Hand-over after the visit to the state railway's central workshops.

They are tendering for a seven-axis arc welding robot that hangs from its own C-shaped column, over a rotary table. They weld bogie and wagon frames and want to reach both flanks without re-clamping. The framework covers 100 a year for all depots.

**Work**
- Payload is 10 kg, with its centre up to 130 mm ahead of the tool flange and 50 mm off its axis.
- With the torch fitted, the wrist centre must reach 2.25 m from the mounting's vertical centre line. It must come down to 0.8 m above the floor anywhere up to 1.2 m in front.
- The whole arm swings at 80°/s. The wrist tilts and rolls the torch at 450°/s.
- The wire tip returns to a taught point within ±0.2 mm.

**Room**
- The hall crane passes at 4.1 m.
- The feet may cover 1.1 x 0.9 m of floor.
- From 0.2 m above the floor up to 2.5 m, the column body stays at least 0.75 m behind the centre line, clear of the table.
- The complete station weighs no more than 1,700 kg, for their lift truck.

**Interfaces**
- Arms must swap between these columns and the depots' gantries, which take eight M20 on a 440 mm circle.
- Tool flange is ISO 9409-1-50-4-M6.
- Their cabinets supply seven servo channels from a 560 V DC link, 24 and 42 V, and a two-channel stop circuit.
- Their power sources give 500 A. Gas, cooling water and 6 bar air are on site.
- The column carries their torch cleaner, wire helper and air unit.

**Duty and upkeep**
- Two shifts indoors, in spatter and grinding dust. Supply lines must not snag on the work.
- Every axis holds its position when power goes.
- Depot fitters change motors themselves and must restore an axis's zero without a reference workpiece.
- A torch that hits the work must give way and stop the arc.

## Design

**What the frames ask of the arm**

Reach and stiffness set the sizes, because 10 kg is a small load on a long arm. I plan with estimated masses, drives included: link 126 kg, shoulder 80, upper arm 31, elbow 33, forearm 18, wrist 3. Stretched out level with the payload, these give about 2.4 kN·m of tilt at the mounting, 735 N·m at axis 2 and 256 N·m at axis 3.

At the wrist, the payload's centre lies √((118 + 130)² + 50²) = 253 mm from axis 5. That is 24.8 N·m, and the hand adds about 1 N·m.

**Where the seventh axis goes**

A linear track under the head would move the shoulder sideways, but it adds no outward reach and its guides hang in the spatter. The two arm links would then have to cover 2.0 m by themselves.

An eccentric link does both jobs. It turns about a vertical axis 7 and carries axis 1 on a 550 mm radius, so the shoulder moves up to 1,100 mm from side to side. The reach becomes 550 + 250 + 630 + √(1,080² + 190²) = 2,527 mm, with only 1,727 mm beyond axis 2.

**A column that does not twist**

The front face stands 860 mm behind axis 7, and the head reaches over the table. Axis 7 can twist the column with 2,900 N·m, so the section has to be closed. The 10 mm plates form a box of about 718 x 500 mm on its mid-lines, with a torsion constant of 4A²t/s = 2.1 x 10⁻³ m⁴. The same plates as an open section give st³/3 = 0.8 x 10⁻⁶ m⁴, over 2,000 times softer.

In forward bending, the tilt and the arm's weight 1.2 m ahead of the column add up to about 7 kN·m. That moves the top by ML²/2EI = 7,000 x 3.3² / (2 x 210 x 10⁹ x 1.9 x 10⁻³) = 0.10 mm.

Plates are laser-cut S235, bent where the outline turns, and welded round four diaphragms. The head plate is faced after welding, since welding pulls it out of flat. A separate adapter plate carries the eight M20 studs on 440 mm.

**Five hollow joints of one pattern**

Lines on the outside would catch on the frames, so axes 7, 1, 2, 3 and 4 are hollow. Each has a bought hollow reducer, a spur wheel on its input and an offset motor.

| Axis | Motor | Total ratio | Rated torque | Static need |
|---|---|---|---|---|
| 7 | 3 kW, 9.5 N·m | 175 | 1,170 N·m | none, axis vertical |
| 1 | same | 141 | 1,070 N·m | none, axis vertical |
| 2 | same | 141 | 1,070 N·m | 735 N·m |
| 3 | 1.5 kW, 4.8 N·m | 111 | 420 N·m | 256 N·m |
| 4 | 0.5 kW, 1.2 N·m | 60 | 54 N·m | 26 N·m |
| 5 | same | 50 | 27 N·m | 26 N·m |
| 6 | same | 50 | 7 N·m | 10 x 9.81 x 0.05 = 4.9 N·m |

The bearings in reducer 7 are rated for 3,920 N·m of tilt, against 2.4 kN·m.

The spur stage comes before the reducer, which divides its play. Two teeth thinned by 0.11 mm each on a 100 mm radius give 0.22 / 100 / 36.75 x 2,527 = 0.15 mm at the wrist.

Software limits end each range. Axis 7 also has polyurethane buffers. The stretched arm, about 308 kg·m², carries ½ x 308 x 1.57² = 380 J at 90°/s.

**Keeping the wrist slim**

Motors at the wrist would put 2 x 1.4 kg at 1.7 m from axis 2, or 47 N·m against 21 N·m at the forearm's root, and would widen the part that enters the frames. Motors 5 and 6 therefore sit at the forearm's root and drive through two long shafts and mitre gears. The fork is 110 mm wide.

The shafts are 15 x 8 mm steel tubes, 717 mm long, and turn at up to 4,500 rpm. With pinned ends such a tube whirls at about 4,000 rpm. A steady with two ball bearings cuts the longest span to 565 mm and lifts that past 6,500 rpm.

No size 25 strain wave unit with its own bearing fits the fork at axis 5. A bare 85 x 17 mm component set does, with a thin four-point bearing round it.

**Materials and processes at 100 a year**

- The base and link are sand-cast iron. They lie close to axis 7, where mass costs little moment and iron's stiffness helps. The base is ductile, as the whole arm hangs from it. The opening under the link's cover has R90 front corners and a bead that doubles the wall, because the link's torsion flows round there.
- The shoulder, upper arm, elbow and forearm are sand-cast A356-T6 with walls mostly of 5 to 10 mm, since the joints before them carry their weight. Patterns suit this volume; die-casting tools would not.
- The fork and swivel are milled from 6061, because their bores set the gear meshes.
- The spur gears are 16MnCr5, hobbed and case-hardened. Their teeth are not ground afterwards, so they are thinned for backlash.
- The link cover is vacuum-formed ABS and the elbow's rear cover is printed PA12.

**Wire, current and hoses**

The motor cables and a 36 mm welding supply sheath pass the 64 mm bore of axis 7. Current runs on 120 mm², which is 4.2 A/mm² at 500 A. The sheath leaves through the link cover to a four-roll feeder on the link.

The torch cable stays outside. It is 30 mm thick and the bore of axis 3 is 29 mm, so an inner route needs a larger elbow. A sprung guide at the elbow carries it. The motor cables are clamped on both sides of every joint they pass, so twist never reaches a plug. At axis 4 the straight way between the clamps is only 0.30 m, and 179° at 360° a metre needs 0.50 m, so room for a loop must be found.

**Building it and looking after it**

Reducers and motors go into their castings on the bench. The robot is then built upright, turned over and hung on two 12 mm pins and eight studs. The feeder, torch and column fittings follow.

Reamed 5 mm holes on both sides of the axes take a setting gauge. The oil chambers of axes 7 and 1 are filled from below until a clear expansion pot shows the level. The wrist's side caps come off for greasing.

**Check against the brief**

- Payload: not shown. At rest it takes 26 of 27 N·m at axis 5, with the hand's share estimated and the rating unconfirmed; if either proves worse, a stronger gear set is needed. This is the tightest margin, so a heavier tool must sit closer. Acceleration and the torch cable's pull come on top. The 69 N·m peak covers them for moments, but the average over a working cycle is to be tested, and the reducers' life in two shifts worked out from it.
- Reach: the links give 2,527 mm, but with the torch fitted the target is missed on my estimate. Full stretch needs about 3.5 m of torch cable, 2.25 m of reach still about 3.2 m, and the cable is 3 m long. It must grow to 4 m, a seventh more than my estimate for full stretch, and a sprung take-up on the link must hold up the slacker loop that this leaves when the arm folds. Its place and its pull are to be worked out. Until it is lengthened, programs keep the elbow toward the feeder.
- Low reach: the links reach from the centre line out to 1.38 m, but with the torch fitted it is missed, as the same cable limit applies. Axis 1 turns to 180° on the feeder's side; with 170° the wrist centre couldn't get down to 0.8 m within 550 x sin 10° = 96 mm of the centre line. The motor cables have 0.69 m between their clamps there and twist by 180 / 0.69 = 261° a metre, of the 360° that they are made for. On the centre line the upper arm can lean 12° from plumb, away from the feeder, and its hub clears the feeder's bracket by about 130 mm. How the torch cable passes the shoulder at 180° has to be worked out with its take-up.
- Both flanks in one clamping: open until the buyer sends the frames' drawings.
- Swing speed: met, rated 90°/s. At 80°/s the motor runs at 2,330 rpm, under its rated 3,000.
- Torch speed: met, rated 542 and 528°/s. At 450°/s the motors run at 3,750 rpm, and motor 6 at up to 3,825 rpm when axis 5 moves too, under their rated 3,980.
- Repeatability of ±0.2 mm: missed when a point is approached from the other side, as the spur play of axes 7 and 1 alone makes 0.15 + 0.12 = 0.27 mm at the wrist. Programs must keep to one side, or the gears need less play; from one side, to be tested.
- Height: met by the column, 3,690 mm, but missed by the arm. It can lift its wrist centre to 2,425 + 630 x sin 45° + 1,097 = 3,967 mm, and the torch above 4.1 m, so a software limit has to hold it down. With a crane overhead it must be a safety-rated limit in the stop circuit, with the stopping distance allowed for; whether the encoders and their cabinets are fit for one must be checked.
- Feet: met, 950 x 750 mm.
- Column clearance: met, 860 mm.
- Mass: met, 1,495 kg by estimate.
- Mounting pattern, tool flange and column fittings: met, eight M20 on 440 mm, four M6 on 50 mm and threads for each fitting.
- Supplies: seven motors suit the channels; their windings for 560 V, the wire drive for 42 V and the 120 mm² cable's heat at 500 A in its sheath are to be confirmed.
- Spatter and snagging: the motor cables run inside the arm. The supply cables between column and base, the wire conduit, the feeder hoses and the torch cable remain exposed; to be tested. The link's ABS cover and the elbow's PA12 cover can burn where spatter lands, so they need shields or another material. Seals under lids and covers against grinding dust aren't in the model yet. The torch cable hangs where the frames are, so there the need is missed until it has a second guide, on the forearm. The cable must slide in it while axis 4 winds it half a turn either way, which a trial has to show.
- Holding without power: every motor has a brake; holding torque to be tested.
- Motor change: each motor unbolts from its seat, but motors 5 and 6 come out only with the forearm off; to be tested. A motor takes its brake along, and the arm could fall on the fitter, with up to 735 N·m at axis 2 and 256 N·m at axis 3. So that joint is first lowered, over an empty table, to where its part of the arm hangs at rest. Its brake alone is then opened from outside the arm's reach, so that the arm settles before a screw is loosened. The upper arm comes to rest within asin(256 / (735 - 256)) = 32° of plumb and the forearm near plumb, both inside their ranges. A sling from the crane or the lift truck keeps the arm from swinging until the new motor is in. If the old motor is dead, the sling also carries the arm down. For axis 3 it holds the forearm. For axis 2 it holds the elbow, and axis 3 first lets the forearm hang plumb, so that the pull is at most (735 - 256) / 0.63 = 760 N. With the forearm out level, the sling would lose its hold as the upper arm nears plumb. Axis 4 could swing the tool, which must come off before motor 4 does.
- Zero setting: the holes are there, but the gauge has still to be drawn; accuracy to be tested.
- Collision: the torch gives way to blows that tilt it, but that the arc stops isn't shown. Its mount releases at 15 N·m, tilts up to 7° and opens a contact in the stop circuit. A push aimed straight at the mount's ball doesn't tilt it, so a spring behind the ball lets the mount give way along its axis too, at 500 N and by at least 6 mm, and the same contact opens. A fast arm soon uses up 6 mm, or the 63 mm that 7° give at the nozzle; the speed from which it stops in time is to be tested. How one contact opens both stop channels and cuts the arc must be settled with the buyer.
- Yearly 100: the processes suit it; not costed.

Three weak spots remain. The ratings of the reducers and thin bearings need their suppliers' confirmation. The mitre gears sit on light press fits, so some will only be a push fit and rely on their keys. Large plates and machined casting rims are deburred by hand.

**Not under a crane yet**

The model that follows has no height limit, longer torch cable, take-up, forearm guide, room for the cable loop at axis 4, spatter-proof covers or seals under lids and covers. All seven hold up its release.

design.py (build123d, millimetres) builds the pieces and their assembly, and ends with product, the parts list, where each made piece names the folder of its shop programs. Part 1 of 6:

FILE: design.py
"""Seven-axis arc welding robot, hung under the head of a welded C-column."""

import math
from collections import namedtuple
from functools import cache

from build123d import *


# ---------------------------------------------------------------- axes
MOUNT_Z = 3345  # mounting face above the floor
LINK = 550  # axis 7 to axis 1
OFFSET_2, HEIGHT_2 = 250, 920  # axis 2 from axis 1, and from the mounting face
UPPER_ARM = 630
OFFSET_4 = 190  # axis 3 to axis 4
FOREARM = 1080  # axis 3 to the wrist centre, along axis 4
FLANGE_X = 118  # wrist centre to the tool flange
POSE = {7: -109.5, 1: -40, 2: 101.5, 3: -161, 4: 56, 5: -89, 6: 27}
RANGE = {7: (-120, 120), 1: (-180, 170), 2: (-90, 135), 3: (-210, 80), 4: (-179, 179), 5: (-135, 135), 6: (-300, 300)}
SPEED = {7: 90, 1: 184, 2: 184, 3: 177, 4: 497, 5: 542, 6: 528}

# Each link's frame: Z runs away from the mounting face and X along the link.
BASE_AT = Pos(0, 0, MOUNT_Z) * Rot(180, 0, 0)
LINK_AT = BASE_AT * Rot(0, 0, POSE[7])
SHOULDER_AT = LINK_AT * Pos(LINK, 0, 0) * Rot(0, 0, POSE[1])
ARM_AT = SHOULDER_AT * Pos(OFFSET_2, 0, HEIGHT_2) * Rot(0, POSE[2] - 90, 0)
ELBOW_AT = ARM_AT * Pos(UPPER_ARM, 0, 0) * Rot(0, POSE[3] + 90, 0)
FOREARM_AT = ELBOW_AT * Pos(0, 0, OFFSET_4) * Rot(POSE[4], 0, 0)
FORK_AT = FOREARM_AT * Pos(FOREARM, 0, 0)
SWIVEL_AT = FORK_AT * Rot(0, POSE[5], 0)
TOOL_AT = SWIVEL_AT * Rot(POSE[6], 0, 0) * Pos(FLANGE_X, 0, 0)


# ---------------------------------------------------------------- sketching aids
def polar(radius, degrees, about=(0, 0)):
    return (about[0] + radius * math.cos(math.radians(degrees)), about[1] + radius * math.sin(math.radians(degrees)))


def circle_of(count, pcd, start=0, about=(0, 0)):
    return [polar(pcd / 2, start + 360 * k / count, about) for k in range(count)]


def corners(*points):
    """The circles (u, v, r) that round the corners (u, v, r) of a counter-clockwise polygon; r is negative in a hollow corner."""
    circles = []
    for before, here, after in zip(points[-1:] + points[:-1], points, points[1:] + points[:1]):
        a, b = (Vector(before[:2]) - Vector(here[:2])).normalized(), (Vector(after[:2]) - Vector(here[:2])).normalized()
        radius = here[2] if len(here) > 2 else 0
        centre = Vector(here[:2]) + (a + b).normalized() * radius / math.sin(math.radians(a.get_angle(b)) / 2)
        circles.append((centre.X, centre.Y, math.copysign(radius, b.cross(a).Z)))
    return circles


def belt(circles, inset=0):
    """The face inside a belt that is laid counter-clockwise round circles (u, v, r), and hollow round those with a negative r."""
    circles = [(Vector(u, v), r - inset) for u, v, r in circles]
    spans = []
    for (a, ra), (b, rb) in zip(circles, circles[1:] + circles[:1]):
        out = (b - a).normalized().rotate(Axis.Z, -math.degrees(math.acos((ra - rb) / (b - a).length)))
        spans.append((a + out * ra, b + out * rb, out.rotate(Axis.Z, 90)))
    edges = []
    for (start, end, way), (following, _, _) in zip(spans, spans[1:] + spans[:1]):
        if (end - start).length > 1e-6:
            edges.append(Edge.make_line(start, end))
        if (following - end).length > 1e-6:
            edges.append(Edge.make_tangent_arc(end, way, following))
    return Face(Wire(edges))


def outline(*points):
    return belt(corners(*points))


def oblong(u0, u1, v0, v1, r=0):
    return corners((u0, v0, r), (u1, v0, r), (u1, v1, r), (u0, v1, r))


def facing(axis, at, centre=(0, 0)):
    """A plane at that coordinate which looks along "+X", "-Y" and so on. Its u is X, or Y on a plane across X."""
    way, k = (1 if axis[0] == "+" else -1), "XYZ".index(axis[1])
    origin = list(centre)
    origin.insert(k, at)
    return Plane(origin, x_dir=(0, 1, 0) if k == 0 else (1, 0, 0), z_dir=[way * (i == k) for i in range(3)])


def prism(face, plane, low, high):
    return Solid.extrude(plane.offset(low) * face, plane.z_dir * (high - low))


def rod(d, low, high, plane=Plane.XY, at=(0, 0)):
    return Solid.make_cylinder(d / 2, high - low, Plane(plane.from_local_coords((*at, low)), plane.x_dir, plane.z_dir))


def block(x0, x1, y0, y1, z0, z1):
    return Solid.make_box(x1 - x0, y1 - y0, z1 - z0, Plane((x0, y0, z0)))


def turned(profile, plane=Plane.XY):
    """The solid of revolution of a counter-clockwise profile of (radius, height) or (radius, height, corner radius)."""
    return plane.location * Solid.revolve(Plane.XZ * outline(*profile), 360, Axis.Z)


def slab(circles, y0, y1, parting=0, inset=0, edge=(0, 0)):
    """A side outline (x, z), drawn from the parting to y0 and y1 with draft; edge: the radii round the two end faces."""
    face = Plane.XZ.offset(-parting) * belt(circles, inset)
    near, far = (Solid.extrude_taper(face, (0, -depth, 0), DRAFT) for depth in (parting - y0, y1 - parting))
    solid = near.fuse(far.mirror(Plane.XZ.offset(-parting)))
    for end, radius in zip((0, -1), edge):
        if radius:
            solid = solid.fillet(radius, solid.faces().sort_by(Axis.Y)[end].edges())
    return solid


def boss(d, y0, y1, centre=(0, 0)):
    """A round boss along Y that narrows from y0 to y1 by the draft."""
    return Solid.make_cone(d / 2, d / 2 - abs(y1 - y0) * math.tan(math.radians(DRAFT)), abs(y1 - y0), facing("+Y" if y1 > y0 else "-Y", y0, centre))


def scoop(mouth, floor, y_mouth, y_floor):
    """A recess in a side face, between two outlines (x, z) of as many circles."""
    return Solid.make_loft([(Plane.XZ.offset(-y) * belt(circles)).outer_wire() for circles, y in ((mouth, y_mouth), (floor, y_floor))], ruled=True)


def ring(outer, inner, low, high, plane=Plane.XY):
    return turned([(inner / 2, low), (outer / 2, low), (outer / 2, high), (inner / 2, high)], plane)


def pad(circles, plane, low, high):
    return prism(belt(circles), plane, low, high)


def rounded_block(x0, x1, y0, y1, z0, z1, r):
    solid = block(x0, x1, y0, y1, z0, z1)
    return solid.fillet(r, solid.edges())


def hexagon(across, low, high, plane=Plane.XY):
    return prism(outline(*circle_of(6, across / math.cos(math.pi / 6))), plane, low, high)


def octagon(across, corner):
    h, c = across / 2, across / 2 - corner
    return corners(*[(u, v, corner / 6) for u, v in ((h, -c), (h, c), (c, h), (-c, h), (-h, c), (-h, -c), (-c, -h), (c, -h))])


def reversed_plane(plane):
    return Plane(plane.origin, plane.x_dir, -plane.z_dir)


def mirrored(spots):
    return [(u, -v) for u, v in spots]


# ---------------------------------------------------------------- machined features
# A feature's plane looks toward the tool; top and floor are heights above that plane.
Seat = namedtuple("Seat", "name plane d top floor cored fit spots", defaults=(0, False, ((0, 0),)))  # a round recess or facing; a fit has a lead-in
Flat = namedtuple("Flat", "name plane circles top floor")  # a recess or facing inside a belt
Holes = namedtuple("Holes", "name plane spots d top floor kind fine", defaults=("drill", 0))  # drill, ream, tap or tap through; fine: a pitch that isn't the coarse one
PITCH = {3: 0.5, 4: 0.7, 5: 0.8, 6: 1, 8: 1.25, 10: 1.5, 12: 1.75, 16: 2, 20: 2.5}
CLEAR = {3: 3.4, 4: 4.5, 5: 5.5, 6: 6.6, 8: 9, 10: 11, 12: 13.5, 16: 17.5, 20: 22}
TAP_DRILL = {3: 2.5, 4: 3.3, 5: 4.2, 6: 5, 8: 6.8, 10: 8.5, 12: 10.2, 16: 14, 20: 17.5}
LEAD_IN = 0.8
PLAY = 0.04  # off a pilot's diameter
RING_GRIP = 0.01  # between a bearing's ring and its seat
RUN_OUT = 3  # pitches drilled past a blind thread
PIN_D, PIN_DEPTH = 4, 6  # a locating pin, and how far it enters each piece
ZERO_D = 5  # the reamed holes that a setting gauge's pins enter, on both sides of each axis, when that axis is at zero


def pitch_of(holes):
    return holes.fine or PITCH[holes.d]


def tap_drill(holes):
    return holes.d - holes.fine if holes.fine else TAP_DRILL[holes.d]


def zero_hole(axis, plane, depth=6):
    return Holes(f"Axis {axis} zero hole", plane, [(0, 0)], ZERO_D, 1, -depth, "ream")


def pilot(d):
    """The spigot for a seat of this diameter; seats over 100 mm are milled round, not bored, and need more play."""
    return d - PLAY * (1.5 if d > 100 else 1)


def removed(features):
    """The solids that these features take away."""
    solids = []
    for f in features:
        if isinstance(f, Flat):
            solids.append(pad(f.circles, f.plane, f.floor, f.top))
            continue
        for spot in f.spots:
            r, at = f.d / 2, Plane(f.plane.from_local_coords((*spot, 0)), f.plane.x_dir, f.plane.z_dir)
            if isinstance(f, Seat) and f.fit:
                solids.append(turned([(0, f.floor), (r, f.floor), (r, f.top - LEAD_IN), (r + LEAD_IN, f.top), (0, f.top)], at))
            elif isinstance(f, Holes) and f.kind == "tap":
                core, end = tap_drill(f) / 2, f.floor - RUN_OUT * pitch_of(f)
                solids.append(turned([(0, end), (core, end), (core, f.floor), (r, f.floor), (r, f.top), (0, f.top)], at))
            else:
                solids.append(rod(f.d, f.floor, f.top, at))
    return solids


def machine(features):
    """Cuts the features from the part that is being built."""
    for group in ([f for f in features if not isinstance(f, Holes)], [f for f in features if isinstance(f, Holes)]):
        if group:
            add(removed(group), mode=Mode.SUBTRACT)


def blend(solid, radius):
    """Adds a solid to the casting that is being built, with a fillet where they meet."""
    add(solid)
    fillet(edges(Select.NEW), radius)


def seats(holes, level):
    """Where the screws of these holes bear, at that height above their plane."""
    return [holes.plane.location * Pos(*spot, level) for spot in holes.spots]


def threads(*groups):
    return [{"male": False, "d": h.d, "pitch": pitch_of(h), "from": tuple(h.plane.from_local_coords((*s, h.top))), "to": tuple(h.plane.from_local_coords((*s, h.floor)))} for h in groups for s in h.spots]


# ---------------------------------------------------------------- sheet metal
Sheet = namedtuple("Sheet", "t circles holes windows tapped bends reamed", defaults=((), (), (), (), ()))  # holes, reamed: (u, v, d); windows: belts; tapped: (u, v, thread)
Bend = namedtuple("Bend", "at way angle radius")  # a point on the bend line, the way to the flange, degrees upward


def k_factor(radius, t):
    return 0.38 if radius <= t else 0.43


def allowance(angle, radius, t):
    return math.radians(abs(angle)) * (radius + k_factor(radius, t) * t)


def deduction(angle, radius, t):
    """What each of a bend's two legs, measured to the outside corner, loses in the flat."""
    return (radius + t) * math.tan(math.radians(abs(angle)) / 2) - allowance(angle, radius, t) / 2


def flat_pattern(sheet):
    holes = [*sheet.holes, *sheet.tapped, *sheet.reamed]
    return Face(belt(sheet.circles).outer_wire(), [*(Wire.make_circle(d / 2, Plane((u, v, 0))) for u, v, d in holes), *(belt(w).outer_wire() for w in sheet.windows)])


def hinge(bend, t):
    """Where a bend starts and ends in the flat, the axis it is wrapped round, and the move that it gives its flange."""
    way, length = Vector(bend.way), allowance(bend.angle, bend.radius, t)
    start = Vector(bend.at) - way * length / 2
    axis = Axis(start + Vector(0, 0, t + bend.radius if bend.angle > 0 else -bend.radius), way.cross(Vector(0, 0, math.copysign(1, bend.angle))))
    return start, start + way * length, axis, Location(axis.position) * Location((0, 0, 0), axis.direction, abs(bend.angle)) * Location(-axis.position - way * length)


def beyond(bend, point):
    return (Vector(point) - Vector(bend.at)).dot(Vector(bend.way)) > 0


def folded(face, t, bends):
    if not bends:
        return [Solid.extrude(f, (0, 0, t)) for f in face.faces()]
    bend, *later = bends
    start, end, axis, move = hinge(bend, t)
    base, flange = (Compound(ShapeList([face]).faces()).split(Plane(p, z_dir=bend.way), keep) for p, keep in ((start, Keep.BOTTOM), (end, Keep.TOP)))
    base, flange = (Compound(part) if isinstance(part, list) else part for part in (base, flange))
    roots = [e for e in flange.edges() if all(abs((p - end).dot(Vector(bend.way))) < 1e-6 for p in (e @ 0, e @ 1))]
    curved = [Solid.revolve(Face.extrude(e.translate(start - end), (0, 0, t)), abs(bend.angle), axis) for e in roots]
    return [*folded(base, t, [b for b in later if not beyond(bend, b.at)]), *curved, *(move * s for s in folded(flange, t, [b for b in later if beyond(bend, b.at)]))]


def carried(sheet, u, v):
    """Where a point on the flat's underside lies after bending."""
    place = Location()
    for bend in sheet.bends:
        if beyond(bend, (u, v)):
            place *= hinge(bend, sheet.t)[3]
    return place * Pos(u, v, 0)


def sheet_part(sheet, features=()):
    with BuildPart() as part:
        add(folded(flat_pattern(sheet), sheet.t, list(sheet.bends)))
        machine(features)
    return part.part


EDGE_BREAK = 0.3  # on thin sheet a tenth of its thickness


def is_square(edge, faces):
    normals = [face.normal_at(edge @ 0.5) for face in faces if edge in face.edges()]
    return normals[0].get_angle(normals[-1]) > 45


def plate_part(sheet, features=()):
    """A plate that is too large to tumble: all its cut edges but the small holes' are broken by hand, with a flap disc, before it is coated."""
    with BuildPart() as plate:
        add(sheet_part(sheet, features))
        long_edges = [edge for edge in plate.edges() if edge.length > sheet.t + 1 and not (edge.is_closed and edge.radius < 11)]
        chamfer([edge for edge in long_edges if is_square(edge, plate.faces())], min(EDGE_BREAK, sheet.t / 10))
    return plate.part


def revolved_part(profile, features=()):
    with BuildPart() as part:
        with BuildSketch(Plane.XZ):
            add(outline(*profile))
        revolve(axis=Axis.Z)
        machine(features)
    return part.part


def joined_part(solids, less=()):
    with BuildPart() as part:
        add(solids)
        if less:
            add(less, mode=Mode.SUBTRACT)
    return part.part


# ---------------------------------------------------------------- standard parts
CAP_HEAD = {3: (5.5, 2.5), 4: (7, 3), 5: (8.5, 4), 6: (10, 5), 8: (13, 6), 10: (16, 8), 12: (18, 10)}  # ISO 4762: head, key
BUTTON_HEAD = {3: (5.7, 1.65, 2), 4: (7.6, 2.2, 2.5), 5: (9.5, 2.75, 3), 6: (10.5, 3.3, 4), 8: (14, 4.4, 5), 10: (17.5, 5.5, 6)}  # ISO 7380: head, height, key
WASHER = {5: (5.3, 10, 1), 8: (8.4, 16, 1.6), 12: (13, 24, 2.5), 20: (21, 37, 3)}  # ISO 7089: bore, outside, thickness
BEARINGS = {626: (6, 10.2, 19, 6), 686: (6, 8.2, 13, 5), 6801: (12, 14.9, 21, 5), 6802: (15, 17.9, 24, 5), 6805: (25, 28.8, 37, 7),
            "swivel": (88.9, 95.2, 101.6, 6.35), "drum": (160, 167.9, 176, 8)}  # bore, inner ring, outside, width; the last two are thin-section bearings

CLINCH_HOLE = 5.4  # for M4
LARGE_LUG, SMALL_LUG, LUG_REACH, LUG_HEIGHT = (2, 7), (1, 5.5), 13, 12  # for 16 mm2 and for 4 to 6 mm2: the tongue's thickness, and the barrel's diameter
PLUG_LENGTH, PLUG_PITCH = 8, 1
CLAMP_STUD, MOTOR_STUD = 8, 4  # a cable clamp's stud is as long as it is thick
LARGE_CLAMP, SMALL_CLAMP, BASE_CLAMP, SHEATH_CLAMP = (34, 53), (25, 19), (26, 45), (36, 93)  # a cable clamp's bore, and the height of its centre
RIVET_D, RIVET_HEAD = 4, (7, 2.4)


def shank(m, length):
    return [(0, -length), (m / 2 - 0.5, -length), (m / 2, 0.5 - length), (m / 2, 0)]


@cache
def make_cap_screw(m, length):
    head, key = CAP_HEAD[m]
    return joined_part([turned([*shank(m, length), (head / 2, 0), (head / 2, 0.9 * m), (head / 2 - 0.1 * m, m), (0, m)])], [hexagon(key, 0.45 * m, m)])


@cache
def make_button_screw(m, length):
    head, high, key = BUTTON_HEAD[m]
    return joined_part([turned([*shank(m, length), (head / 2, 0), (head / 2, 0.2 * high), (0.38 * head, 0.7 * high), (0.22 * head, high), (0, high)])], [hexagon(key, 0.4 * high, high)])


@cache
def make_set_screw(m, length):
    return joined_part([turned([*shank(m, length), (0, 0)])], [hexagon(m / 2, -0.4 * length, 0)])


@cache
def make_stud(length):
    return revolved_part([*shank(20, length), (0, 0)])


@cache
def make_nut(m, across, high):
    r, bevel = across / 2, across / 15
    with BuildPart() as nut:
        add(hexagon(across, 0, high))
        add(turned([(m / 2, 0), (r, 0), (1.2 * r, bevel), (1.2 * r, high - bevel), (r, high), (m / 2, high)]), mode=Mode.INTERSECT)
    return nut.part


@cache
def make_levelling_screw():
    return joined_part([make_stud(60), hexagon(30, 0, 12.5) & turned([(0, 0), (15, 0), (18, 2), (18, 10.5), (15, 12.5), (0, 12.5)])])


@cache
def make_washer(bore, outside, t):
    return joined_part([ring(outside, bore, 0, t)])


@cache
def make_clinch_nut():
    return joined_part([ring(7.9, 4, 0, 2), ring(CLINCH_HOLE, 4, -0.9, 0)])


@cache
def make_earth_lug(t, barrel):
    """A ring lug for M8 with its barrel bent upright."""
    return joined_part([pad([(0, 0, 8), (LUG_REACH, 0, barrel / 2 + 0.5)], Plane.XY, 0, t), rod(barrel, t, LUG_HEIGHT, at=(LUG_REACH, 0))], [rod(8.4, 0, t)])


@cache
def make_rivet(grip):
    (head, high), r = RIVET_HEAD, RIVET_D / 2
    with BuildPart() as rivet:
        with BuildSketch(Plane.XZ):
            with BuildLine():
                Polyline((head / 2, 0), (r, 0), (r, -grip), (head / 2, -grip))
                TangentArc((0, high), (head / 2, 0), tangent=(1, 0))
                TangentArc((0, -grip - high), (head / 2, -grip), tangent=(1, 0))
                Line((0, high), (0, -grip - high))
            make_face()
        revolve(axis=Axis.Z)
    return rivet.part


@cache
def make_grommet(hole, t):
    r = hole / 2
    return revolved_part([(r - 3, -2, 1), (r + 2, -2), (r + 2, 0), (r, 0), (r, t), (r + 2, t), (r + 2, t + 2), (r - 3, t + 2, 1)])


@cache
def make_dowel(d, length):
    return revolved_part([(0, 0), (0.4 * d, 0), (d / 2, 0.1 * d), (d / 2, length - 0.1 * d), (0.4 * d, length), (0, length)])


DIAMOND_PLAY, DIAMOND_LAND, DIAMOND_WIDTH = 0.06, 0.2, 0.75  # off the head's diameter; its lands, and its width across the relief, in diameters
DIAMOND_GRIP = {4: 0.02, 5: 0.02, 6: 0.02, 10: 0.025, 12: 0.03}  # an r6 shank in an H7 hole


@cache
def make_diamond_pin(d, length):
    """It clocks a piece that a round pin or a pilot centres. Its shank, under z = 0, is pressed in; its head bears on two lands on X, and leaves the holes' distance 0.15 mm each way along Y."""
    r, head, land, width = (d - DIAMOND_PLAY) / 2, length / 2, DIAMOND_LAND * d / 2, DIAMOND_WIDTH * d / 2
    shank_r = (d + DIAMOND_GRIP[d]) / 2
    with BuildPart() as pin:
        add(turned([(0, 0), (r, 0), (r, head - 0.1 * d), (0.4 * d, head), (0, head)]))
        add(prism(outline((r, -land), (r, land), (0, width), (-r, land), (-r, -land), (0, -width)), Plane.XY, 0, head), mode=Mode.INTERSECT)
        add(turned([(0, -head), (0.4 * d, -head), (shank_r, 0.1 * d - head), (shank_r, 0), (0, 0)]))
    return pin.part


@cache
def make_taper_plug(m):
    """DIN 906; its 1:16 thread is drawn parallel"""
    return joined_part([turned([*shank(m, PLUG_LENGTH), (0, 0)])], [hexagon(m / 2, -PLUG_LENGTH / 2, 0)])


@cache
def make_cable_clamp(bore, height, stud=CLAMP_STUD):
    """Two rubber-lined shells round the X axis, with their ears, on a stud; a clamp with a smaller stud is lighter all over."""
    k = stud / CLAMP_STUD
    across, r, half = facing("+X", 0, (0, height)), bore / 2 + 3.5 * k, 9 * k
    ears = [block(-6 * k, 6 * k, -r - half, r + half, height - 2.5 * k, height + 2.5 * k), *(rod(7 * k, height, height + 5.5 * k, at=(0, way * (r + half / 2))) for way in (1, -1))]
    return joined_part([rod(2 * r, -half, half, across), *ears, hexagon(13 * k, 0, height - bore / 2), turned([*shank(stud, stud), (0, 0)])], [rod(bore, -half, half, across)])


@cache
def make_expansion_pot():
    """A clear bowl on a hollow stud, with a sintered breather in its lid."""
    (outside, high), r = POT, POT[0] / 2 - 1.5
    bowl = turned([(0, 6), (outside / 2, 6, 3), (outside / 2, high, 3), (6, high), (6, high + 6, 1), (0, high + 6)])
    room = turned([(0, -PLUG_LENGTH), (OIL_WAY / 2, -PLUG_LENGTH), (OIL_WAY / 2, 7.5), (r, 7.5, 1.5), (r, high - 1.5, 1.5), (1.5, high - 1.5), (1.5, high + 6), (0, high + 6)])
    return joined_part([turned([*shank(10, PLUG_LENGTH), (0, 0)]), hexagon(17, 0, 6), bowl], [room])


@cache
def make_o_ring(bore, cord):
    with BuildPart() as o_ring:
        Torus((bore + cord) / 2, cord / 2)
    return o_ring.part


def ball_row(size, play=0):
    _, middle, _, width = BEARINGS[size]
    return ring(middle + 1, middle - 0.8 - 2 * play, 0.35 * width - play, 0.65 * width + play)


@cache
def make_inner_ring(size):
    bore, middle, _, width = BEARINGS[size]
    return joined_part([ring(middle, bore, 0, width)], [ball_row(size, 0.05)])


@cache
def make_outer_ring(size):
    _, middle, outside, width = BEARINGS[size]
    return joined_part([ring(outside, middle + 0.2, 0, width), ball_row(size)])

# ---------------------------------------------------------------- servo motors
# Z runs from the flange to the encoder. socket: height of its mouth, the way it faces, its size.
Motor = namedtuple("Motor", "frame length pilot pcd screw flange shaft key shoulder reach seat end_screw washer o_ring socket kg rating")
MOTOR_130 = Motor(130, 245, 110, 145, 8, 12, 19, (6, 2.8), 25, 25, 22, 8, (8.4, 24, 2), (116, 2), (165, -1, 28), 11, "3 kW 9.5 N m")
MOTOR_90 = Motor(90, 220, 80, 100, 6, 10, 14, (5, 2.3), 18, 21, 14, 6, (6.4, 18, 1.6), (82, 1.5), (150, -1, 22), 4.6, "1.5 kW 4.8 N m")
MOTOR_58 = Motor(58, 128, 40, 63, 4, 7, 9, (3, 1.4), 12, 16, 10, 4, (4.3, 12, 1), (44, 1.5), (40, 1, 15), 1.4, "0.5 kW 1.2 N m")
PILOT_DEPTH = 3


def motor_spots(motor):
    return circle_of(4, motor.pcd, 45)


def motor_socket(motor):
    """The mouth of the hybrid plug for power, brake and encoder, on the side toward the joint's axis."""
    height, _, size = motor.socket
    return (-(motor.frame + size) / 2 - 1, 0, height)


def clamp_thread(motor):
    """In the motor's side, ahead of its socket, for the clamp that keeps a joint's twist off the plug."""
    height, way, size = motor.socket
    return Holes("Cable clamp thread", facing("-X", -motor.frame / 2, (0, height + way * (size / 2 + 8.5))).rotated((90, 0, 0)), [(0, 0)], MOTOR_STUD, 0, -MOTOR_STUD - 1.5, "tap through")


def shaft_end(motor):
    return Holes("Shaft end", facing("-Z", 0), [(0, 0)], motor.end_screw, motor.reach + motor.seat - 0.5, motor.reach + motor.seat - 3 * motor.end_screw, "tap")


@cache
def make_motor_housing(m):
    bore, cord = m.o_ring
    x, _, mouth = motor_socket(m)
    _, way, size = m.socket
    with BuildPart() as housing:
        add(pad(oblong(-m.frame / 2, m.frame / 2, -m.frame / 2, m.frame / 2, 0.08 * m.frame), Plane.XY, 0, m.flange))
        add(pad(octagon(m.frame, m.frame / 3), Plane.XY, m.flange, 0.84 * m.length))
        add(rod(pilot(m.pilot), -PILOT_DEPTH + 0.5, 0))
        add(rod(size, *sorted((mouth, mouth - way * 1.5 * size)), at=(x, 0)))
        add(block(x, 1 - m.frame / 2, -0.4 * size, 0.4 * size, *sorted((mouth - way * 0.6 * size, mouth - way * 1.4 * size))))
        add([rod(m.shoulder + 0.1, -PILOT_DEPTH, m.flange), rod(0.8 * m.frame, m.flange + 2, m.length)], mode=Mode.SUBTRACT)
        add(rod(m.shoulder + 0.1, m.flange, m.flange + 2), mode=Mode.SUBTRACT)
        add(ring(bore + 2.35 * cord, bore - 0.35 * cord, 0, 0.8 * cord), mode=Mode.SUBTRACT)
        machine([Holes("Flange holes", Plane.XY, motor_spots(m), CLEAR[m.screw], m.flange, 0), clamp_thread(m)])
    return housing.part


@cache
def make_motor_stator(m):
    a, b, r = m.flange + 2, 0.62 * m.length, m.frame / 2
    return revolved_part([(0.56 * r, a + 1), (0.74 * r, a + 1), (0.74 * r, a + 9), (0.8 * r, a + 9), (0.8 * r, b - 9), (0.74 * r, b - 9), (0.74 * r, b - 1), (0.56 * r, b - 1), (0.56 * r, b - 9), (0.5 * r, b - 9), (0.5 * r, a + 9), (0.56 * r, a + 9)])


@cache
def make_motor_rotor(m):
    tip, a, b, r = 0.5 - m.reach - m.seat, m.flange + 11, 0.62 * m.length - 9, m.frame / 4 - 0.6
    with BuildPart() as rotor:
        add(turned([(0, tip), (m.shaft / 2 - 0.5, tip), (m.shaft / 2 - 0.01, tip + 0.5), (m.shaft / 2 - 0.01, -m.reach), (m.shoulder / 2, -m.reach), (m.shoulder / 2, a), (r, a), (r, b), (m.shoulder / 2, b), (m.shoulder / 2, 0.9 * m.length), (0, 0.9 * m.length)]))
        add(block(m.shaft / 2 - 1.5, m.shaft / 2 + m.key[1] - 0.3, 0.02 - m.key[0] / 2, m.key[0] / 2 - 0.02, tip + 1, -m.reach - 1))
        machine([shaft_end(m)])
    return rotor.part


@cache
def make_motor_brake(m):
    return joined_part([ring(0.8 * m.frame, m.shoulder + 0.1, 0.64 * m.length, 0.8 * m.length)])


@cache
def make_motor_encoder(m):
    with BuildPart() as encoder:
        add(pad(octagon(m.frame, m.frame / 3), Plane.XY, 0.84 * m.length, m.length))
        chamfer(encoder.faces().sort_by(Axis.Z)[-1].edges(), 0.02 * m.frame)
        add([rod(0.8 * m.frame, 0.84 * m.length, 0.87 * m.length), rod(m.shoulder + 0.1, 0.87 * m.length, 0.92 * m.length)], mode=Mode.SUBTRACT)
    return encoder.part


# ---------------------------------------------------------------- hollow joints
# Z runs from the reducer's output face toward the motor. out, case, hub: (diameter, screws, thread, bolt circle).
Gearing = namedtuple("Gearing", "out case hub flange spigot length shaft sleeve seal o_ring module teeth rim web chamber motor_z motor wall dowel ports ratio kg name")
LARGE = Gearing((190, 8, 12, 150), (250, 10, 10, 228), (116, 6, 5, 104), (14, 44), 205, 72, 86, (64, 72), (90, 10), (200, 3), 2, 100, (80, 96), 8, 99, 124, MOTOR_130, 22, 10, (10, (36, 62)), 36.75, 19.5, "hollow cycloidal reducer 36.75:1, 1176 N m, with main bearings for a tilting moment of 3920 N m (7840 N m momentary)")
MEDIUM = Gearing((120, 8, 8, 92), (172, 12, 6, 158), (72, 6, 4, 60), (10, 32), 142, 56, 46, (29, 35), (47, 7), (138, 2.5), 1.5, 63, (68, 80), 6, 83, 102, MOTOR_90, 14, 6, (8, (0, 46)), 37, 8.5, "hollow cycloidal reducer 37:1, 420 N m, with main bearings")
SMALL = Gearing((100, 6, 6, 76), (142, 8, 5, 130), (52, 4, 3, 43), (10, 28), 112, 44, 36, (25, 30), (40, 7), (109, 2), 1, 64, (52, 60), 4, 63, 77, MOTOR_58, 10, 5, (8, (0, 38)), 30, 3.1, "hollow strain wave reducer size 32, 30:1, with crossed-roller bearing for a tilting moment of 580 N m")
OUTPUT_PILOT = 3  # how far the output flange enters its link
OIL_WAY, VENT_SPOT, VENT_RING = 6, (-38, -38), (12, 1.5)  # the vent runs through a large reducer's output, and an O-ring seals it on the link
SLEEVE_SEAT, SLEEVE_GRIP = (3, 11.5), 0.04  # where a sleeve is pressed into its reducer's output, and how tight
SLEEVE_MOUTHS = (4, 1)  # the radii that the cables run over at its ends
SEAL_TAPER, SEAL_ANGLE, RING_LEAD_IN = {30: 2.5, 35: 3, 72: 4.5}, 20, 2  # DIN 3760: what the lead-in takes off a shaft's diameter, and its angle; the length of the O-ring's lead-in
POT = (40, 60)  # 55 cm3: the 1.3 l of oil in a large gear chamber and its reducer grow by 36 cm3 in 40 K

# case: the joint's frame in the housing, X toward the motor. out: the same frame in the link that the output is bolted to.
Joint = namedtuple("Joint", "axis gearing pinion housing case link out")
AXIS_7_Z, AXIS_1_Z, AXIS_2_Y, AXIS_3_Y, AXIS_4_X = 270, 506, 160, 150, 58
LEAN_2, LEAN_3 = 230, 150  # where motors 2 and 3 lie from their axes
J7 = Joint(7, LARGE, 21, LINK_AT, Plane((0, 0, AXIS_7_Z), (-1, 0, 0), (0, 0, 1)), BASE_AT, facing("+Z", AXIS_7_Z).rotated((0, 0, 45)))
J1 = Joint(1, LARGE, 26, SHOULDER_AT, Plane((0, 0, AXIS_1_Z), (-1, 0, 0), (0, 0, 1)), LINK_AT, facing("+Z", AXIS_1_Z, (LINK, 0)))
J2 = Joint(2, LARGE, 26, SHOULDER_AT, facing("-Y", AXIS_2_Y, (OFFSET_2, HEIGHT_2)).rotated((0, -LEAN_2, 0)), ARM_AT, facing("-Y", AXIS_2_Y))
J3 = Joint(3, MEDIUM, 21, ELBOW_AT, facing("-Y", AXIS_3_Y).rotated((0, -LEAN_3, 0)), ARM_AT, Plane((UPPER_ARM, AXIS_3_Y, 0), (-1, 0, 0), (0, -1, 0)))
J4 = Joint(4, SMALL, 32, ELBOW_AT, Plane((AXIS_4_X, 0, OFFSET_4), (0, 0, -1), (-1, 0, 0)), FOREARM_AT, facing("-X", AXIS_4_X))
LARGE_JOINTS = (J7, J1, J2)


def bolt_ring(flange):
    _, count, _, pcd = flange
    return circle_of(count, pcd, 180 / count)


def dowel_spot(g):
    return [(-g.out[3] / 2, 0)]


def centre_distance(j):
    return j.gearing.module * (j.gearing.teeth + j.pinion) / 2


def sleeve_seat(g):
    return g.sleeve[1] + 2


def output_threads(g):
    return Holes("Output threads", facing("-Z", 0), bolt_ring(g.out), g.out[2], 0, -2 * g.out[2], "tap")


def input_threads(g):
    return Holes("Input threads", Plane.XY, bolt_ring(g.hub), g.hub[2], g.rim[0], g.length + 1, "tap through")


SPIDER_ARMS, SPIDER_WIDTH = 3, 10  # they carry the rear bearing of a cycloidal reducer's input


@cache
def make_reducer_case(g):
    """A cycloidal reducer is open at the back, so its output's rear flange rests on the anvil while the sleeve is pressed in."""
    (outside, _, screw, _), (low, high), bore, (groove, cord) = g.case, g.flange, g.out[0] / 2 + 0.05, g.o_ring
    r, floor, hole, back = pilot(g.spigot) / 2, g.spigot / 2 - 0.8 * cord, g.shaft / 2 + 0.05, g.length - 4
    profile = [(bore, low), (outside / 2 - 1, low), (outside / 2, low + 1), (outside / 2, high), (r, high), (r, high + 3), (floor, high + 3), (floor, high + 3 + 1.4 * cord), (r, high + 3 + 1.4 * cord), (r, g.length - 1), (r - 1, g.length), (hole, g.length), (hole, back), (bore, back)]
    with BuildPart() as case:
        add(revolved_part(profile, [Holes("Case holes", Plane.XY, bolt_ring(g.case), CLEAR[screw], high, low)]))
        if g is not SMALL:
            with BuildSketch(Plane.XY.offset(back)):
                Circle(bore)
                Circle(hole + SPIDER_WIDTH / 2, mode=Mode.SUBTRACT)
                with PolarLocations(bore / 2, SPIDER_ARMS):
                    Rectangle(bore + 2, SPIDER_WIDTH, mode=Mode.SUBTRACT)
            extrude(amount=g.length - back, mode=Mode.SUBTRACT)
    return case.part


@cache
def make_reducer_output(g):
    r, bore, seat, (low, high), (ring_bore, cord) = pilot(g.out[0]) / 2, g.shaft / 2 + 0.05, sleeve_seat(g) / 2, SLEEVE_SEAT, VENT_RING
    profile = [(seat + 3.1, 0), (r - 1, 0), (r, 1), (r, g.length - 4.1), (bore, g.length - 4.1), (bore, 20.1), (bore + 5, 20.1), (bore + 5, high + 0.5), (seat, high + 0.5),
               (seat, low + RING_LEAD_IN), (seat + RING_LEAD_IN * math.tan(math.radians(SEAL_ANGLE)), low), (seat + 3.1, low)]
    with BuildPart() as output:
        add(revolved_part(profile, [output_threads(g), Holes("Dowel hole", Plane.XY, dowel_spot(g), g.dowel, g.dowel, 0)]))
        if g is LARGE:
            add([rod(OIL_WAY, 0, g.length, at=VENT_SPOT), Pos(*VENT_SPOT) * ring(ring_bore + 2.35 * cord, ring_bore - 0.35 * cord, 0, 0.8 * cord)], mode=Mode.SUBTRACT)
    return output.part


@cache
def make_reducer_input(g):
    r, bore, (low, _) = (g.shaft - PLAY) / 2, g.sleeve[1] / 2 + 1, g.rim
    return revolved_part([(bore, 12.1), (r + 5, 12.1), (r + 5, 20), (r, 20), (r, g.length + 1), (g.hub[0] / 2, g.length + 1), (g.hub[0] / 2, low), (r, low), (r, low + g.web - 0.5), (r - 0.5, low + g.web), (bore, low + g.web)], [input_threads(g)])


@cache
def make_lip_seal(g):
    shaft, outside, width = g.sleeve[1] / 2, g.seal[0] / 2 + 0.1, g.seal[1]
    return revolved_part([(outside - 1.5, 0), (outside, 0), (outside, width), (shaft + 1, width), (shaft - 0.2, 0.35 * width), (shaft + 1, 0.15 * width), (shaft + 2, 0.15 * width), (shaft + 2.5, width - 2), (outside - 1.5, width - 2)])


def sleeve_profile(g, stock=0):
    """A steel tube with a flange, a press seat, and the hardened track of the lip seal; seat and track are ground."""
    (low, high), end, bore, r, seat = SLEEVE_SEAT, g.motor_z - 1, g.sleeve[0] / 2, (g.sleeve[1] - PLAY) / 2, (sleeve_seat(g) + SLEEVE_GRIP) / 2
    flange, taper, slope = sleeve_seat(g) / 2 + 3, SEAL_TAPER[g.sleeve[1]] / 2, math.tan(math.radians(SEAL_ANGLE))
    return [(bore, 0, SLEEVE_MOUTHS[0]), (flange, 0), (flange, low), (seat + stock, low), (seat + stock, high - 1 - 2 * stock), (seat - 0.5, high), (r + stock, high), (r + stock, end - (taper + stock) / slope), (r - taper, end), (bore, end, SLEEVE_MOUTHS[1])]


SLEEVE_CORD, SLEEVE_GROOVE = 1.5, (6, 8.2)  # the O-ring that seals a sleeve in its reducer's output


def sleeve_groove_d(g):
    return sleeve_seat(g) - 1.6 * SLEEVE_CORD


def sleeve_ring(g):
    return (sleeve_seat(g) - 2.5, SLEEVE_CORD)


def sleeve(g):
    return joined_part([turned(sleeve_profile(g))], [ring(sleeve_seat(g) + 1, sleeve_groove_d(g), *SLEEVE_GROOVE)])


def make_large_sleeve():
    return sleeve(LARGE)


def make_medium_sleeve():
    return sleeve(MEDIUM)


def make_small_sleeve():
    return sleeve(SMALL)


# Off each gear's tooth thickness, by module. A mesh's centres may close by 0.30, 0.25 and 0.21 mm: the pilots' and bores' play takes 0.09 of that, and milling and quenching 0.15 to 0.09.
BACKLASH = {2: 0.11, 1.5: 0.09, 1: 0.075}


def involute_teeth(module, teeth):
    """The outline of a 20 degree spur gear with a tooth on +X."""
    pitch = module * teeth / 2
    base, tip, root = pitch * math.cos(math.radians(20)), pitch + module, pitch - 1.25 * module
    involute = lambda r: math.tan(math.acos(base / r)) - math.acos(base / r)
    half = lambda r: math.degrees((math.pi / 2 - BACKLASH[module] / module) / teeth + involute(pitch) - involute(max(r, base)))
    start = max(root, base)
    edges = []
    for k in range(teeth):
        a, following = 360 * k / teeth, 360 * (k + 1) / teeth
        rising, falling = ([polar(r, a + side * half(r)) for r in (start, (2 * start + tip) / 3, tip)] for side in (-1, 1))
        feet = polar(root, a + half(root)), polar(root, following - half(root))
        edges += [Edge.make_three_point_arc(*rising), Edge.make_line(rising[-1], falling[-1]), Edge.make_three_point_arc(*falling[::-1]), Edge.make_line(*feet)]
        if root < base:
            edges += [Edge.make_line(falling[0], feet[0]), Edge.make_line(feet[1], polar(base, following - half(base)))]
    return Face(Wire(edges))


def wheel_profile(g, stock=0):
    bore, tip, width = g.shaft / 2 - stock, g.module * (g.teeth / 2 + 1), g.rim[1] - g.rim[0]
    recess = g.module * (g.teeth / 2 - 6)
    return [(bore + 0.5, 0), (tip, 0), (tip, width), (recess, width), (recess, g.web, 1), (bore + 0.5, g.web), (bore, g.web - 0.5), (bore, 0.5)]


def wheel_holes(g):
    return Holes("Screw holes", Plane.XY, bolt_ring(g.hub), CLEAR[g.hub[2]], g.web, 0)


def wheel(g):
    with BuildPart() as gear:
        extrude(involute_teeth(g.module, g.teeth), g.rim[1] - g.rim[0], (0, 0, 1))
        add(turned([(0, 0), *wheel_profile(g)[:1], *wheel_profile(g)[:2:-1], (0, g.rim[1] - g.rim[0])]), mode=Mode.SUBTRACT)
        machine([wheel_holes(g)])
    return gear.part


def pinion_profile(j, stock=0):
    motor = j.gearing.motor
    bore, tip = motor.shaft / 2 - stock, j.gearing.module * (j.pinion / 2 + 1)
    return [(bore + 0.5, 0), (tip, 0), (tip, motor.seat), (bore + 0.5, motor.seat), (bore, motor.seat - 0.5), (bore, 0.5)]


def pinion(j):
    motor, profile = j.gearing.motor, pinion_profile(j)
    with BuildPart() as gear:
        extrude(involute_teeth(j.gearing.module, j.pinion), motor.seat, (0, 0, 1))
        add(turned([(0, 0), profile[0], *profile[:2:-1], (0, motor.seat)]), mode=Mode.SUBTRACT)
        add(block(0, motor.shaft / 2 + motor.key[1], -motor.key[0] / 2, motor.key[0] / 2, 0, motor.seat), mode=Mode.SUBTRACT)  # DIN 6885 keyway
    return gear.part


def make_large_wheel():
    return wheel(LARGE)


def make_medium_wheel():
    return wheel(MEDIUM)


def make_small_wheel():
    return wheel(SMALL)


def make_pinion_7():
    return pinion(J7)


def make_large_pinion():
    return pinion(J1)


def make_pinion_3():
    return pinion(J3)


def make_pinion_4():
    return pinion(J4)


STOCK = 3  # on machined faces of castings


def motor_plane(j):
    return Plane(j.case.from_local_coords((centre_distance(j), 0, j.gearing.motor_z)), j.case.x_dir, j.case.z_dir)


def gear_block(j, radius, low):
    """The metal round a joint's gear chamber, up to the motor's face with its stock."""
    g, h, at = j.gearing, j.gearing.motor.frame / 2 + 4, centre_distance(j)
    return [rod(2 * radius, low, g.motor_z + STOCK, j.case), pad(oblong(0, at + h, -h, h, 12), j.case, low, g.motor_z + STOCK)]


def pinion_pocket(j):
    """Its diameter, its depth under the motor's face, and the diameter to which it is cored."""
    g, motor = j.gearing, j.gearing.motor
    d = g.module * (j.pinion + 2) + 3
    return d, motor.reach + motor.seat + motor.washer[2] + motor.end_screw + 2, (d - 2 * STOCK) * (g is LARGE)


def chamber_core(j, low):
    """The cored room for a joint's reducer, gears and sleeve."""
    g, bore, (_, depth, cored) = j.gearing, j.gearing.spigot / 2 - STOCK, pinion_pocket(j)
    core = turned([(0, low), (bore, low), (bore, g.chamber - STOCK, 4), (g.sleeve[1] / 2 - 1, g.chamber - STOCK), (g.sleeve[1] / 2 - 1, g.motor_z + 2 * STOCK), (0, g.motor_z + 2 * STOCK)], j.case)
    return core + pad([(-16, 0, cored / 2 - 6), (0, 0, cored / 2)], motor_plane(j), STOCK - depth, 2 * STOCK) if cored else core


def case_threads(j):
    g = j.gearing
    return Holes(f"Axis {j.axis} case threads", reversed_plane(j.case), bolt_ring(g.case), g.case[2], -g.flange[1], -g.flange[1] - max(2.5 * g.case[2], 14), "tap")


def motor_threads(j):
    motor = j.gearing.motor
    return Holes(f"Motor {j.axis} threads", motor_plane(j), motor_spots(motor), motor.screw, 0, -1.75 * motor.screw - 1.5, "tap")


def plugged_port(name, plane, spots, thread, top, floor):
    """The blind thread for a taper plug, and the narrower way on to the oil."""
    seat = top - PLUG_LENGTH - 2
    return [Holes(f"{name} thread", plane, spots, thread, top, seat, "tap", PLUG_PITCH), Holes(f"{name} way", plane, spots, min(OIL_WAY, thread - 3), seat - RUN_OUT * PLUG_PITCH, floor)]


def plug_hole(plane, wall=0):
    """The thread for one of the plugs on the castings' outsides: through that wall, or blind."""
    return Holes("Plug thread", plane, [(0, 0)], 10, 1, -(wall + 1 if wall else PLUG_LENGTH + 2), "tap through" if wall else "tap", PLUG_PITCH)

def on_rim(radius, angle, z, about=(0, 0)):
    return Plane((*polar(radius, angle, about), z), z_dir=(*polar(1, angle), 0))


def oil_ports(j):
    """On the hung robot these lie in the floor of axes 7 and 1, to drain and fill them.
    The level axes are filled to the upper port, which leaves a tenth of the chamber or more to air; 3 and 4 are turned until one port lies over the other."""
    g = j.gearing
    thread, (u, v) = g.ports
    return plugged_port(f"Axis {j.axis} oil", j.case, [(u, -v), (u, v)], thread, g.motor_z + STOCK, g.chamber - 1)


def vent(j):
    """The highest point of axes 7 and 1: oil is pumped in below until it covers the floor of the expansion pot that stands here. On axis 2 it is plugged."""
    g = j.gearing
    return plugged_port(f"Axis {j.axis} vent", reversed_plane(j.out), mirrored([VENT_SPOT]), g.ports[0], g.wall, -1)


def housing_features(j, face_d, face_top, cored=0):
    """Seats and threads for a joint's reducer, seal and motor."""
    g, below, above = j.gearing, reversed_plane(j.case), motor_plane(j)
    h, (pocket, depth, pocket_core) = g.motor.frame / 2 + 7, pinion_pocket(j)
    if j in (J2, J3):  # these lie deep behind a window, and are face-milled from the pilot outward
        motor_face = [Seat(f"Motor {j.axis} entry", above, g.motor.pilot, STOCK + 1, 0, pocket_core), Seat(f"Motor {j.axis} face", above, round(1.35 * g.motor.frame + 3), STOCK + 1, 0, g.motor.pilot)]
    else:
        motor_face = [Flat(f"Motor {j.axis} face", above, oblong(-h - 6, h - 5, 5 - h, h - 5, 11), STOCK + 1, 0)]
    return [
        Seat(f"Axis {j.axis} case face", below, face_d, -face_top, -g.flange[1], cored or g.spigot - 2 * STOCK),
        Seat(f"Axis {j.axis} spigot bore", below, g.spigot, -g.flange[1], -g.length - 2, g.spigot - 2 * STOCK, True),
        Seat(f"Axis {j.axis} gear chamber", below, g.spigot, -g.length - 2, -g.chamber, g.sleeve[1] - 2),
        Seat(f"Axis {j.axis} seal seat", below, g.seal[0], -g.chamber, -g.chamber - g.seal[1], g.sleeve[1] - 2, True),
        Seat(f"Axis {j.axis} sleeve hole", below, g.sleeve[1] + 2, -g.chamber - g.seal[1], -g.motor_z - STOCK - 1, g.sleeve[1] - 2),
        case_threads(j),
        *motor_face,
        Seat(f"Motor {j.axis} pilot", above, g.motor.pilot, 0, -PILOT_DEPTH, pocket_core, True),
        Seat(f"Pinion {j.axis} pocket", above, pocket, -PILOT_DEPTH, -depth),
        motor_threads(j),
        *oil_ports(j),
    ]


def output_holes(j):
    g = j.gearing
    return Holes(f"Axis {j.axis} output holes", j.out, bolt_ring(g.out), CLEAR[g.out[2]], 0, -g.wall - STOCK - 1)


def output_seats(j):
    g = j.gearing
    return [j.link * reversed_plane(j.out).location * Pos(*spot, g.wall) for spot in bolt_ring(g.out)]


def output_screws(j):
    """On the upper arm's cast aluminium they bear on washers."""
    return [seat * Pos(0, 0, WASHER[j.gearing.out[2]][2] if j in (J2, J3) else 0) for seat in output_seats(j)]


def output_features(j, face_d, face_top, back_d):
    """The pilot, bolt ring and dowel hole for a joint's output flange, and the face under its screws' heads."""
    g = j.gearing
    return [
        Seat(f"Axis {j.axis} output face", j.out, face_d, face_top, OUTPUT_PILOT, g.sleeve[0]),
        Seat(f"Axis {j.axis} output pilot", j.out, g.out[0], OUTPUT_PILOT, 0, g.sleeve[0], True),
        output_holes(j),
        Holes(f"Axis {j.axis} dowel hole", j.out, dowel_spot(g), g.dowel, 0, -g.dowel - 1, "ream"),
        Seat(f"Axis {j.axis} screw face", reversed_plane(j.out), back_d, g.wall + STOCK + 1, g.wall, g.sleeve[0]),
        *(vent(j) if g is LARGE else ()),
    ]


def case_place(j):
    return j.housing * j.case.location


def out_place(j):
    return j.link * j.out.location


def motor_place(j):
    return j.housing * motor_plane(j).location


def rotor_place(j):
    """A pinion with an even number of teeth is turned half a pitch, so that a gap meets the wheel's tooth."""
    return motor_place(j) * Rot(0, 0, 0 if j.pinion % 2 else 180 / j.pinion)


# ---------------------------------------------------------------- base
DRAFT = 1.5
BASE_R, BASE_BOLTS, BASE_FLANGE = 250, 440, 24
BASE_BOX = (-262, 100, 72, 246)  # connector box: rear face, half width, from, to
BASE_WALL = 11
BASE_FLOOR, BASE_HUB_FILLET = 237, 14  # the inner face of the plate that the whole arm hangs from, and that plate's blend into the hub of axis 7
BASE_SPOTS = circle_of(8, BASE_BOLTS, 22.5)
CONNECTOR_FACE = facing("-X", BASE_BOX[0], (0, (BASE_BOX[2] + BASE_BOX[3]) / 2))
CONNECTOR_SCREWS = Holes("Connector plate threads", CONNECTOR_FACE, [(u, v) for u in (-84, 84) for v in (-66, 0, 66)], 5, 0, -12, "tap")
# The stop of axis 7: a lug in the link's collar presses a buffer against an abutment on the base
# Each buffer, 31 x 30 x 100 mm, takes the 380 J of the stretched arm at full speed in about 28 mm, with 20 kN.
BUFFER_Z, BUFFER_R, BUFFER_HEIGHT, STOP_HALF, OVERRUN = 255, (131, 162), 30, 24, 2  # half the lug's and the abutment's width; degrees past the range
ABUTMENT_X = (-161, -131)
BUFFER_SPOT = polar(sum(BUFFER_R) / 2, 164)
BUFFER_SCREWS = Holes("Buffer threads", facing("+Z", BUFFER_Z), [BUFFER_SPOT, *mirrored([BUFFER_SPOT])], 10, 0, BASE_FLOOR - BUFFER_Z - 2, "tap through")
BUFFER_SEAT = corners((-178, STOP_HALF, 11), (-116, STOP_HALF, 11), (*polar(130, 123), 11), (*polar(180, 128), 11), (*polar(196, 156), 11))
STUD_HOLES = Holes("Stud holes", facing("-Z", 0), BASE_SPOTS, CLEAR[20], 0, -BASE_FLANGE - 1)
MOUNT_PIN_D, BASE_PINS = 12, circle_of(2, BASE_BOLTS, 90)
SOCKET_Y = 54  # the two motor sockets lie this far each side of the connector plate's middle
BASE_CLAMPS = Holes("Cable clamp threads", facing("-Z", BASE_FLOOR), [(-118, SOCKET_Y), (-118, -SOCKET_Y)], 8, 0, -CLAMP_STUD - 2, "tap")
BASE_SHEATH_CLAMP = Holes("Sheath clamp thread", BASE_CLAMPS.plane, [(-138, 0)], 8, 0, -CLAMP_STUD - 2, "tap")
BASE_ZERO = zero_hole(7, facing("+X", 173, (0, 225)))
BASE_EARTH = Holes("Spare earth thread", facing("-Y", -BASE_BOX[1] - 2, (-228, 110)), [(0, 0)], 8, 1, -16, "tap through")
BASE_FEATURES = [
    *[Flat("Abutment face", BUFFER_SCREWS.plane, oblong(-178, -116, *sorted((way * STOP_HALF, way * (STOP_HALF + 24))), 11), BUFFER_HEIGHT + 1, 0) for way in (1, -1)],
    *[Flat("Buffer seat", BUFFER_SCREWS.plane, [(u, way * v, r) for u, v, r in BUFFER_SEAT[::way]], STOCK + 1, 0) for way in (1, -1)],
    BUFFER_SCREWS,
    Holes("Pin holes", facing("-Z", 0), BASE_PINS, MOUNT_PIN_D, 0, -BASE_FLANGE - 1, "ream"),
    Seat("Pin pockets", Plane.XY, 34, 42, BASE_FLANGE, 0, False, BASE_PINS),
    Seat("Mounting face", facing("-Z", 0), 2 * BASE_R + 16, 2 * STOCK, 0, 318),
    *output_features(J7, 210, OUTPUT_PILOT + STOCK + 1, 182),
    Seat("Nut pockets", Plane.XY, 52, 50, BASE_FLANGE, 0, False, [s for s in BASE_SPOTS if s[0] > -150]),
    *[Flat("Rear nut face", facing("-X", -BASE_R, (side * 84, BASE_FLANGE + 14)), oblong(-34, 34, -14, 14, 10), 0, -69) for side in (-1, 1)],
    Flat("Connector face", CONNECTOR_FACE, oblong(-112, 112, -96, 96, 12), 2 * STOCK, 0),
    CONNECTOR_SCREWS,
]


def base_box(inset=0, bottom=BASE_BOX[2]):
    rear, half, _, top = BASE_BOX
    plan = Plane.XY.offset(bottom + inset) * belt(oblong(rear - 2 * STOCK, -60, -half - 3, half + 3, 8 + inset), inset)
    return Solid.extrude_taper(plan, (0, 0, top - bottom - 2 * inset), DRAFT)


@cache
def base_skin():
    top = AXIS_7_Z + OUTPUT_PILOT + STOCK
    with BuildPart() as skin:
        add(turned([(0, -STOCK), (BASE_R, -STOCK), (BASE_R - 1, 22, 4), (178, 42, 14), (172, 256, 18), (103, 258, BASE_HUB_FILLET), (102, top), (0, top)]))
        box = base_box()
        blend(box.fillet(7, box.faces().sort_by(Axis.Z)[-1].edges()), 6)
        add(Solid.extrude_taper(Plane.XY.offset(BUFFER_Z - 7) * belt(oblong(*ABUTMENT_X, -STOP_HALF - STOCK - 1, STOP_HALF + STOCK + 1, 3)), (0, 0, BUFFER_HEIGHT + 7), DRAFT))
    return skin.part


@cache
def base_room():
    """The inside of the base, open at the mounting face, at the sleeve and at the connector plate."""
    under, (rear, _, low, high) = AXIS_7_Z - LARGE.wall - STOCK, BASE_BOX
    with BuildPart() as room:
        add(turned([(0, -40), (166, -40), (166, 30), (161, BASE_FLOOR, 14), (100, BASE_FLOOR, 4), (94, under, 3), (LARGE.sleeve[0] / 2, under), (LARGE.sleeve[0] / 2, 310), (0, 310)]))
        add(pad(oblong(-72, 72, -72, 72, 12), CONNECTOR_FACE, rear + 100, 40))
        add(rounded_block(rear + 18, -100, -87, 87, low + BASE_WALL, high - BASE_WALL, 10))
    return room.part


def make_base():
    with BuildPart() as base:
        add(base_skin())
        add(base_room(), mode=Mode.SUBTRACT)
        machine([*BASE_FEATURES, STUD_HOLES, BASE_ZERO, BASE_EARTH, BASE_CLAMPS, BASE_SHEATH_CLAMP])
    return base.part


def buffer_outline():
    """An arc from the abutment to where the lug's flank meets it."""
    reach = [math.sqrt(r ** 2 - STOP_HALF ** 2) for r in BUFFER_R]
    heel = [(-x, STOP_HALF) for x in reach]
    nose = [polar(STOP_HALF, RANGE[7][1] + OVERRUN + 90, polar(x, RANGE[7][1] + OVERRUN)) for x in reach]
    return heel, nose


BUFFER_HOLE = Holes("Screw hole", Plane.XY, [BUFFER_SPOT], CLEAR[10], BUFFER_HEIGHT / 2, -BUFFER_HEIGHT / 2)


def make_buffer():
    heel, nose = buffer_outline()
    with BuildPart() as buffer:
        with BuildSketch():
            with BuildLine():
                Line(*heel)
                RadiusArc(heel[0], nose[0], BUFFER_R[0])
                Line(*nose)
                RadiusArc(heel[1], nose[1], BUFFER_R[1])
            make_face()
        extrude(amount=BUFFER_HEIGHT / 2, both=True)
        machine([BUFFER_HOLE])
    return buffer.part


# ---------------------------------------------------------------- eccentric link
LINK_WALL = 10
COLLAR_R, COLLAR_Z, HEAD_R = 180, 262, 161
RIM_Z, TURRET_Y, TURRET_X = 510, 120, (-216, 150)
BELLY, BELLY_FROM = 14.5, (110, 298)  # the underside's slope, and where it starts
CREASE, FLANK = ((-35, 180, 352), (540, 161, 500)), 24
LINK_LID_FACE = Plane((LINK, 0, BELLY_FROM[1] + (LINK - BELLY_FROM[0]) * math.tan(math.radians(BELLY)) + 4), (math.cos(math.radians(BELLY)), 0, math.sin(math.radians(BELLY))), (math.sin(math.radians(BELLY)), 0, -math.cos(math.radians(BELLY))))
LINK_LID_D = 220
LINK_LID_RIM = 8  # under the lid's face; with its stock it is little thicker than the wall that feeds it
LINK_LID_SCREWS = Holes("Lid threads", LINK_LID_FACE, circle_of(6, 204, 30), 5, 0, -13, "tap through")
RAIL_Y, COVER_DRAFT = 114, 3  # the two rails that the cover is screwed to
OPENING_X, OPENING_Y, OPENING_R = (-202, 128), 97, (30, 90)  # under the cover; its front is well rounded, as the link's torsion flows round it
LINK_OPENING = corners(*[(OPENING_X[k], way * OPENING_Y, OPENING_R[k]) for k, way in ((0, -1), (1, -1), (1, 1), (0, 1))])
BEAD_X, BEAD_Z, BEAD_TAPER = (40, 150), RIM_Z - 16, 64  # a bead doubles the wall round the opening's front, and runs out into it
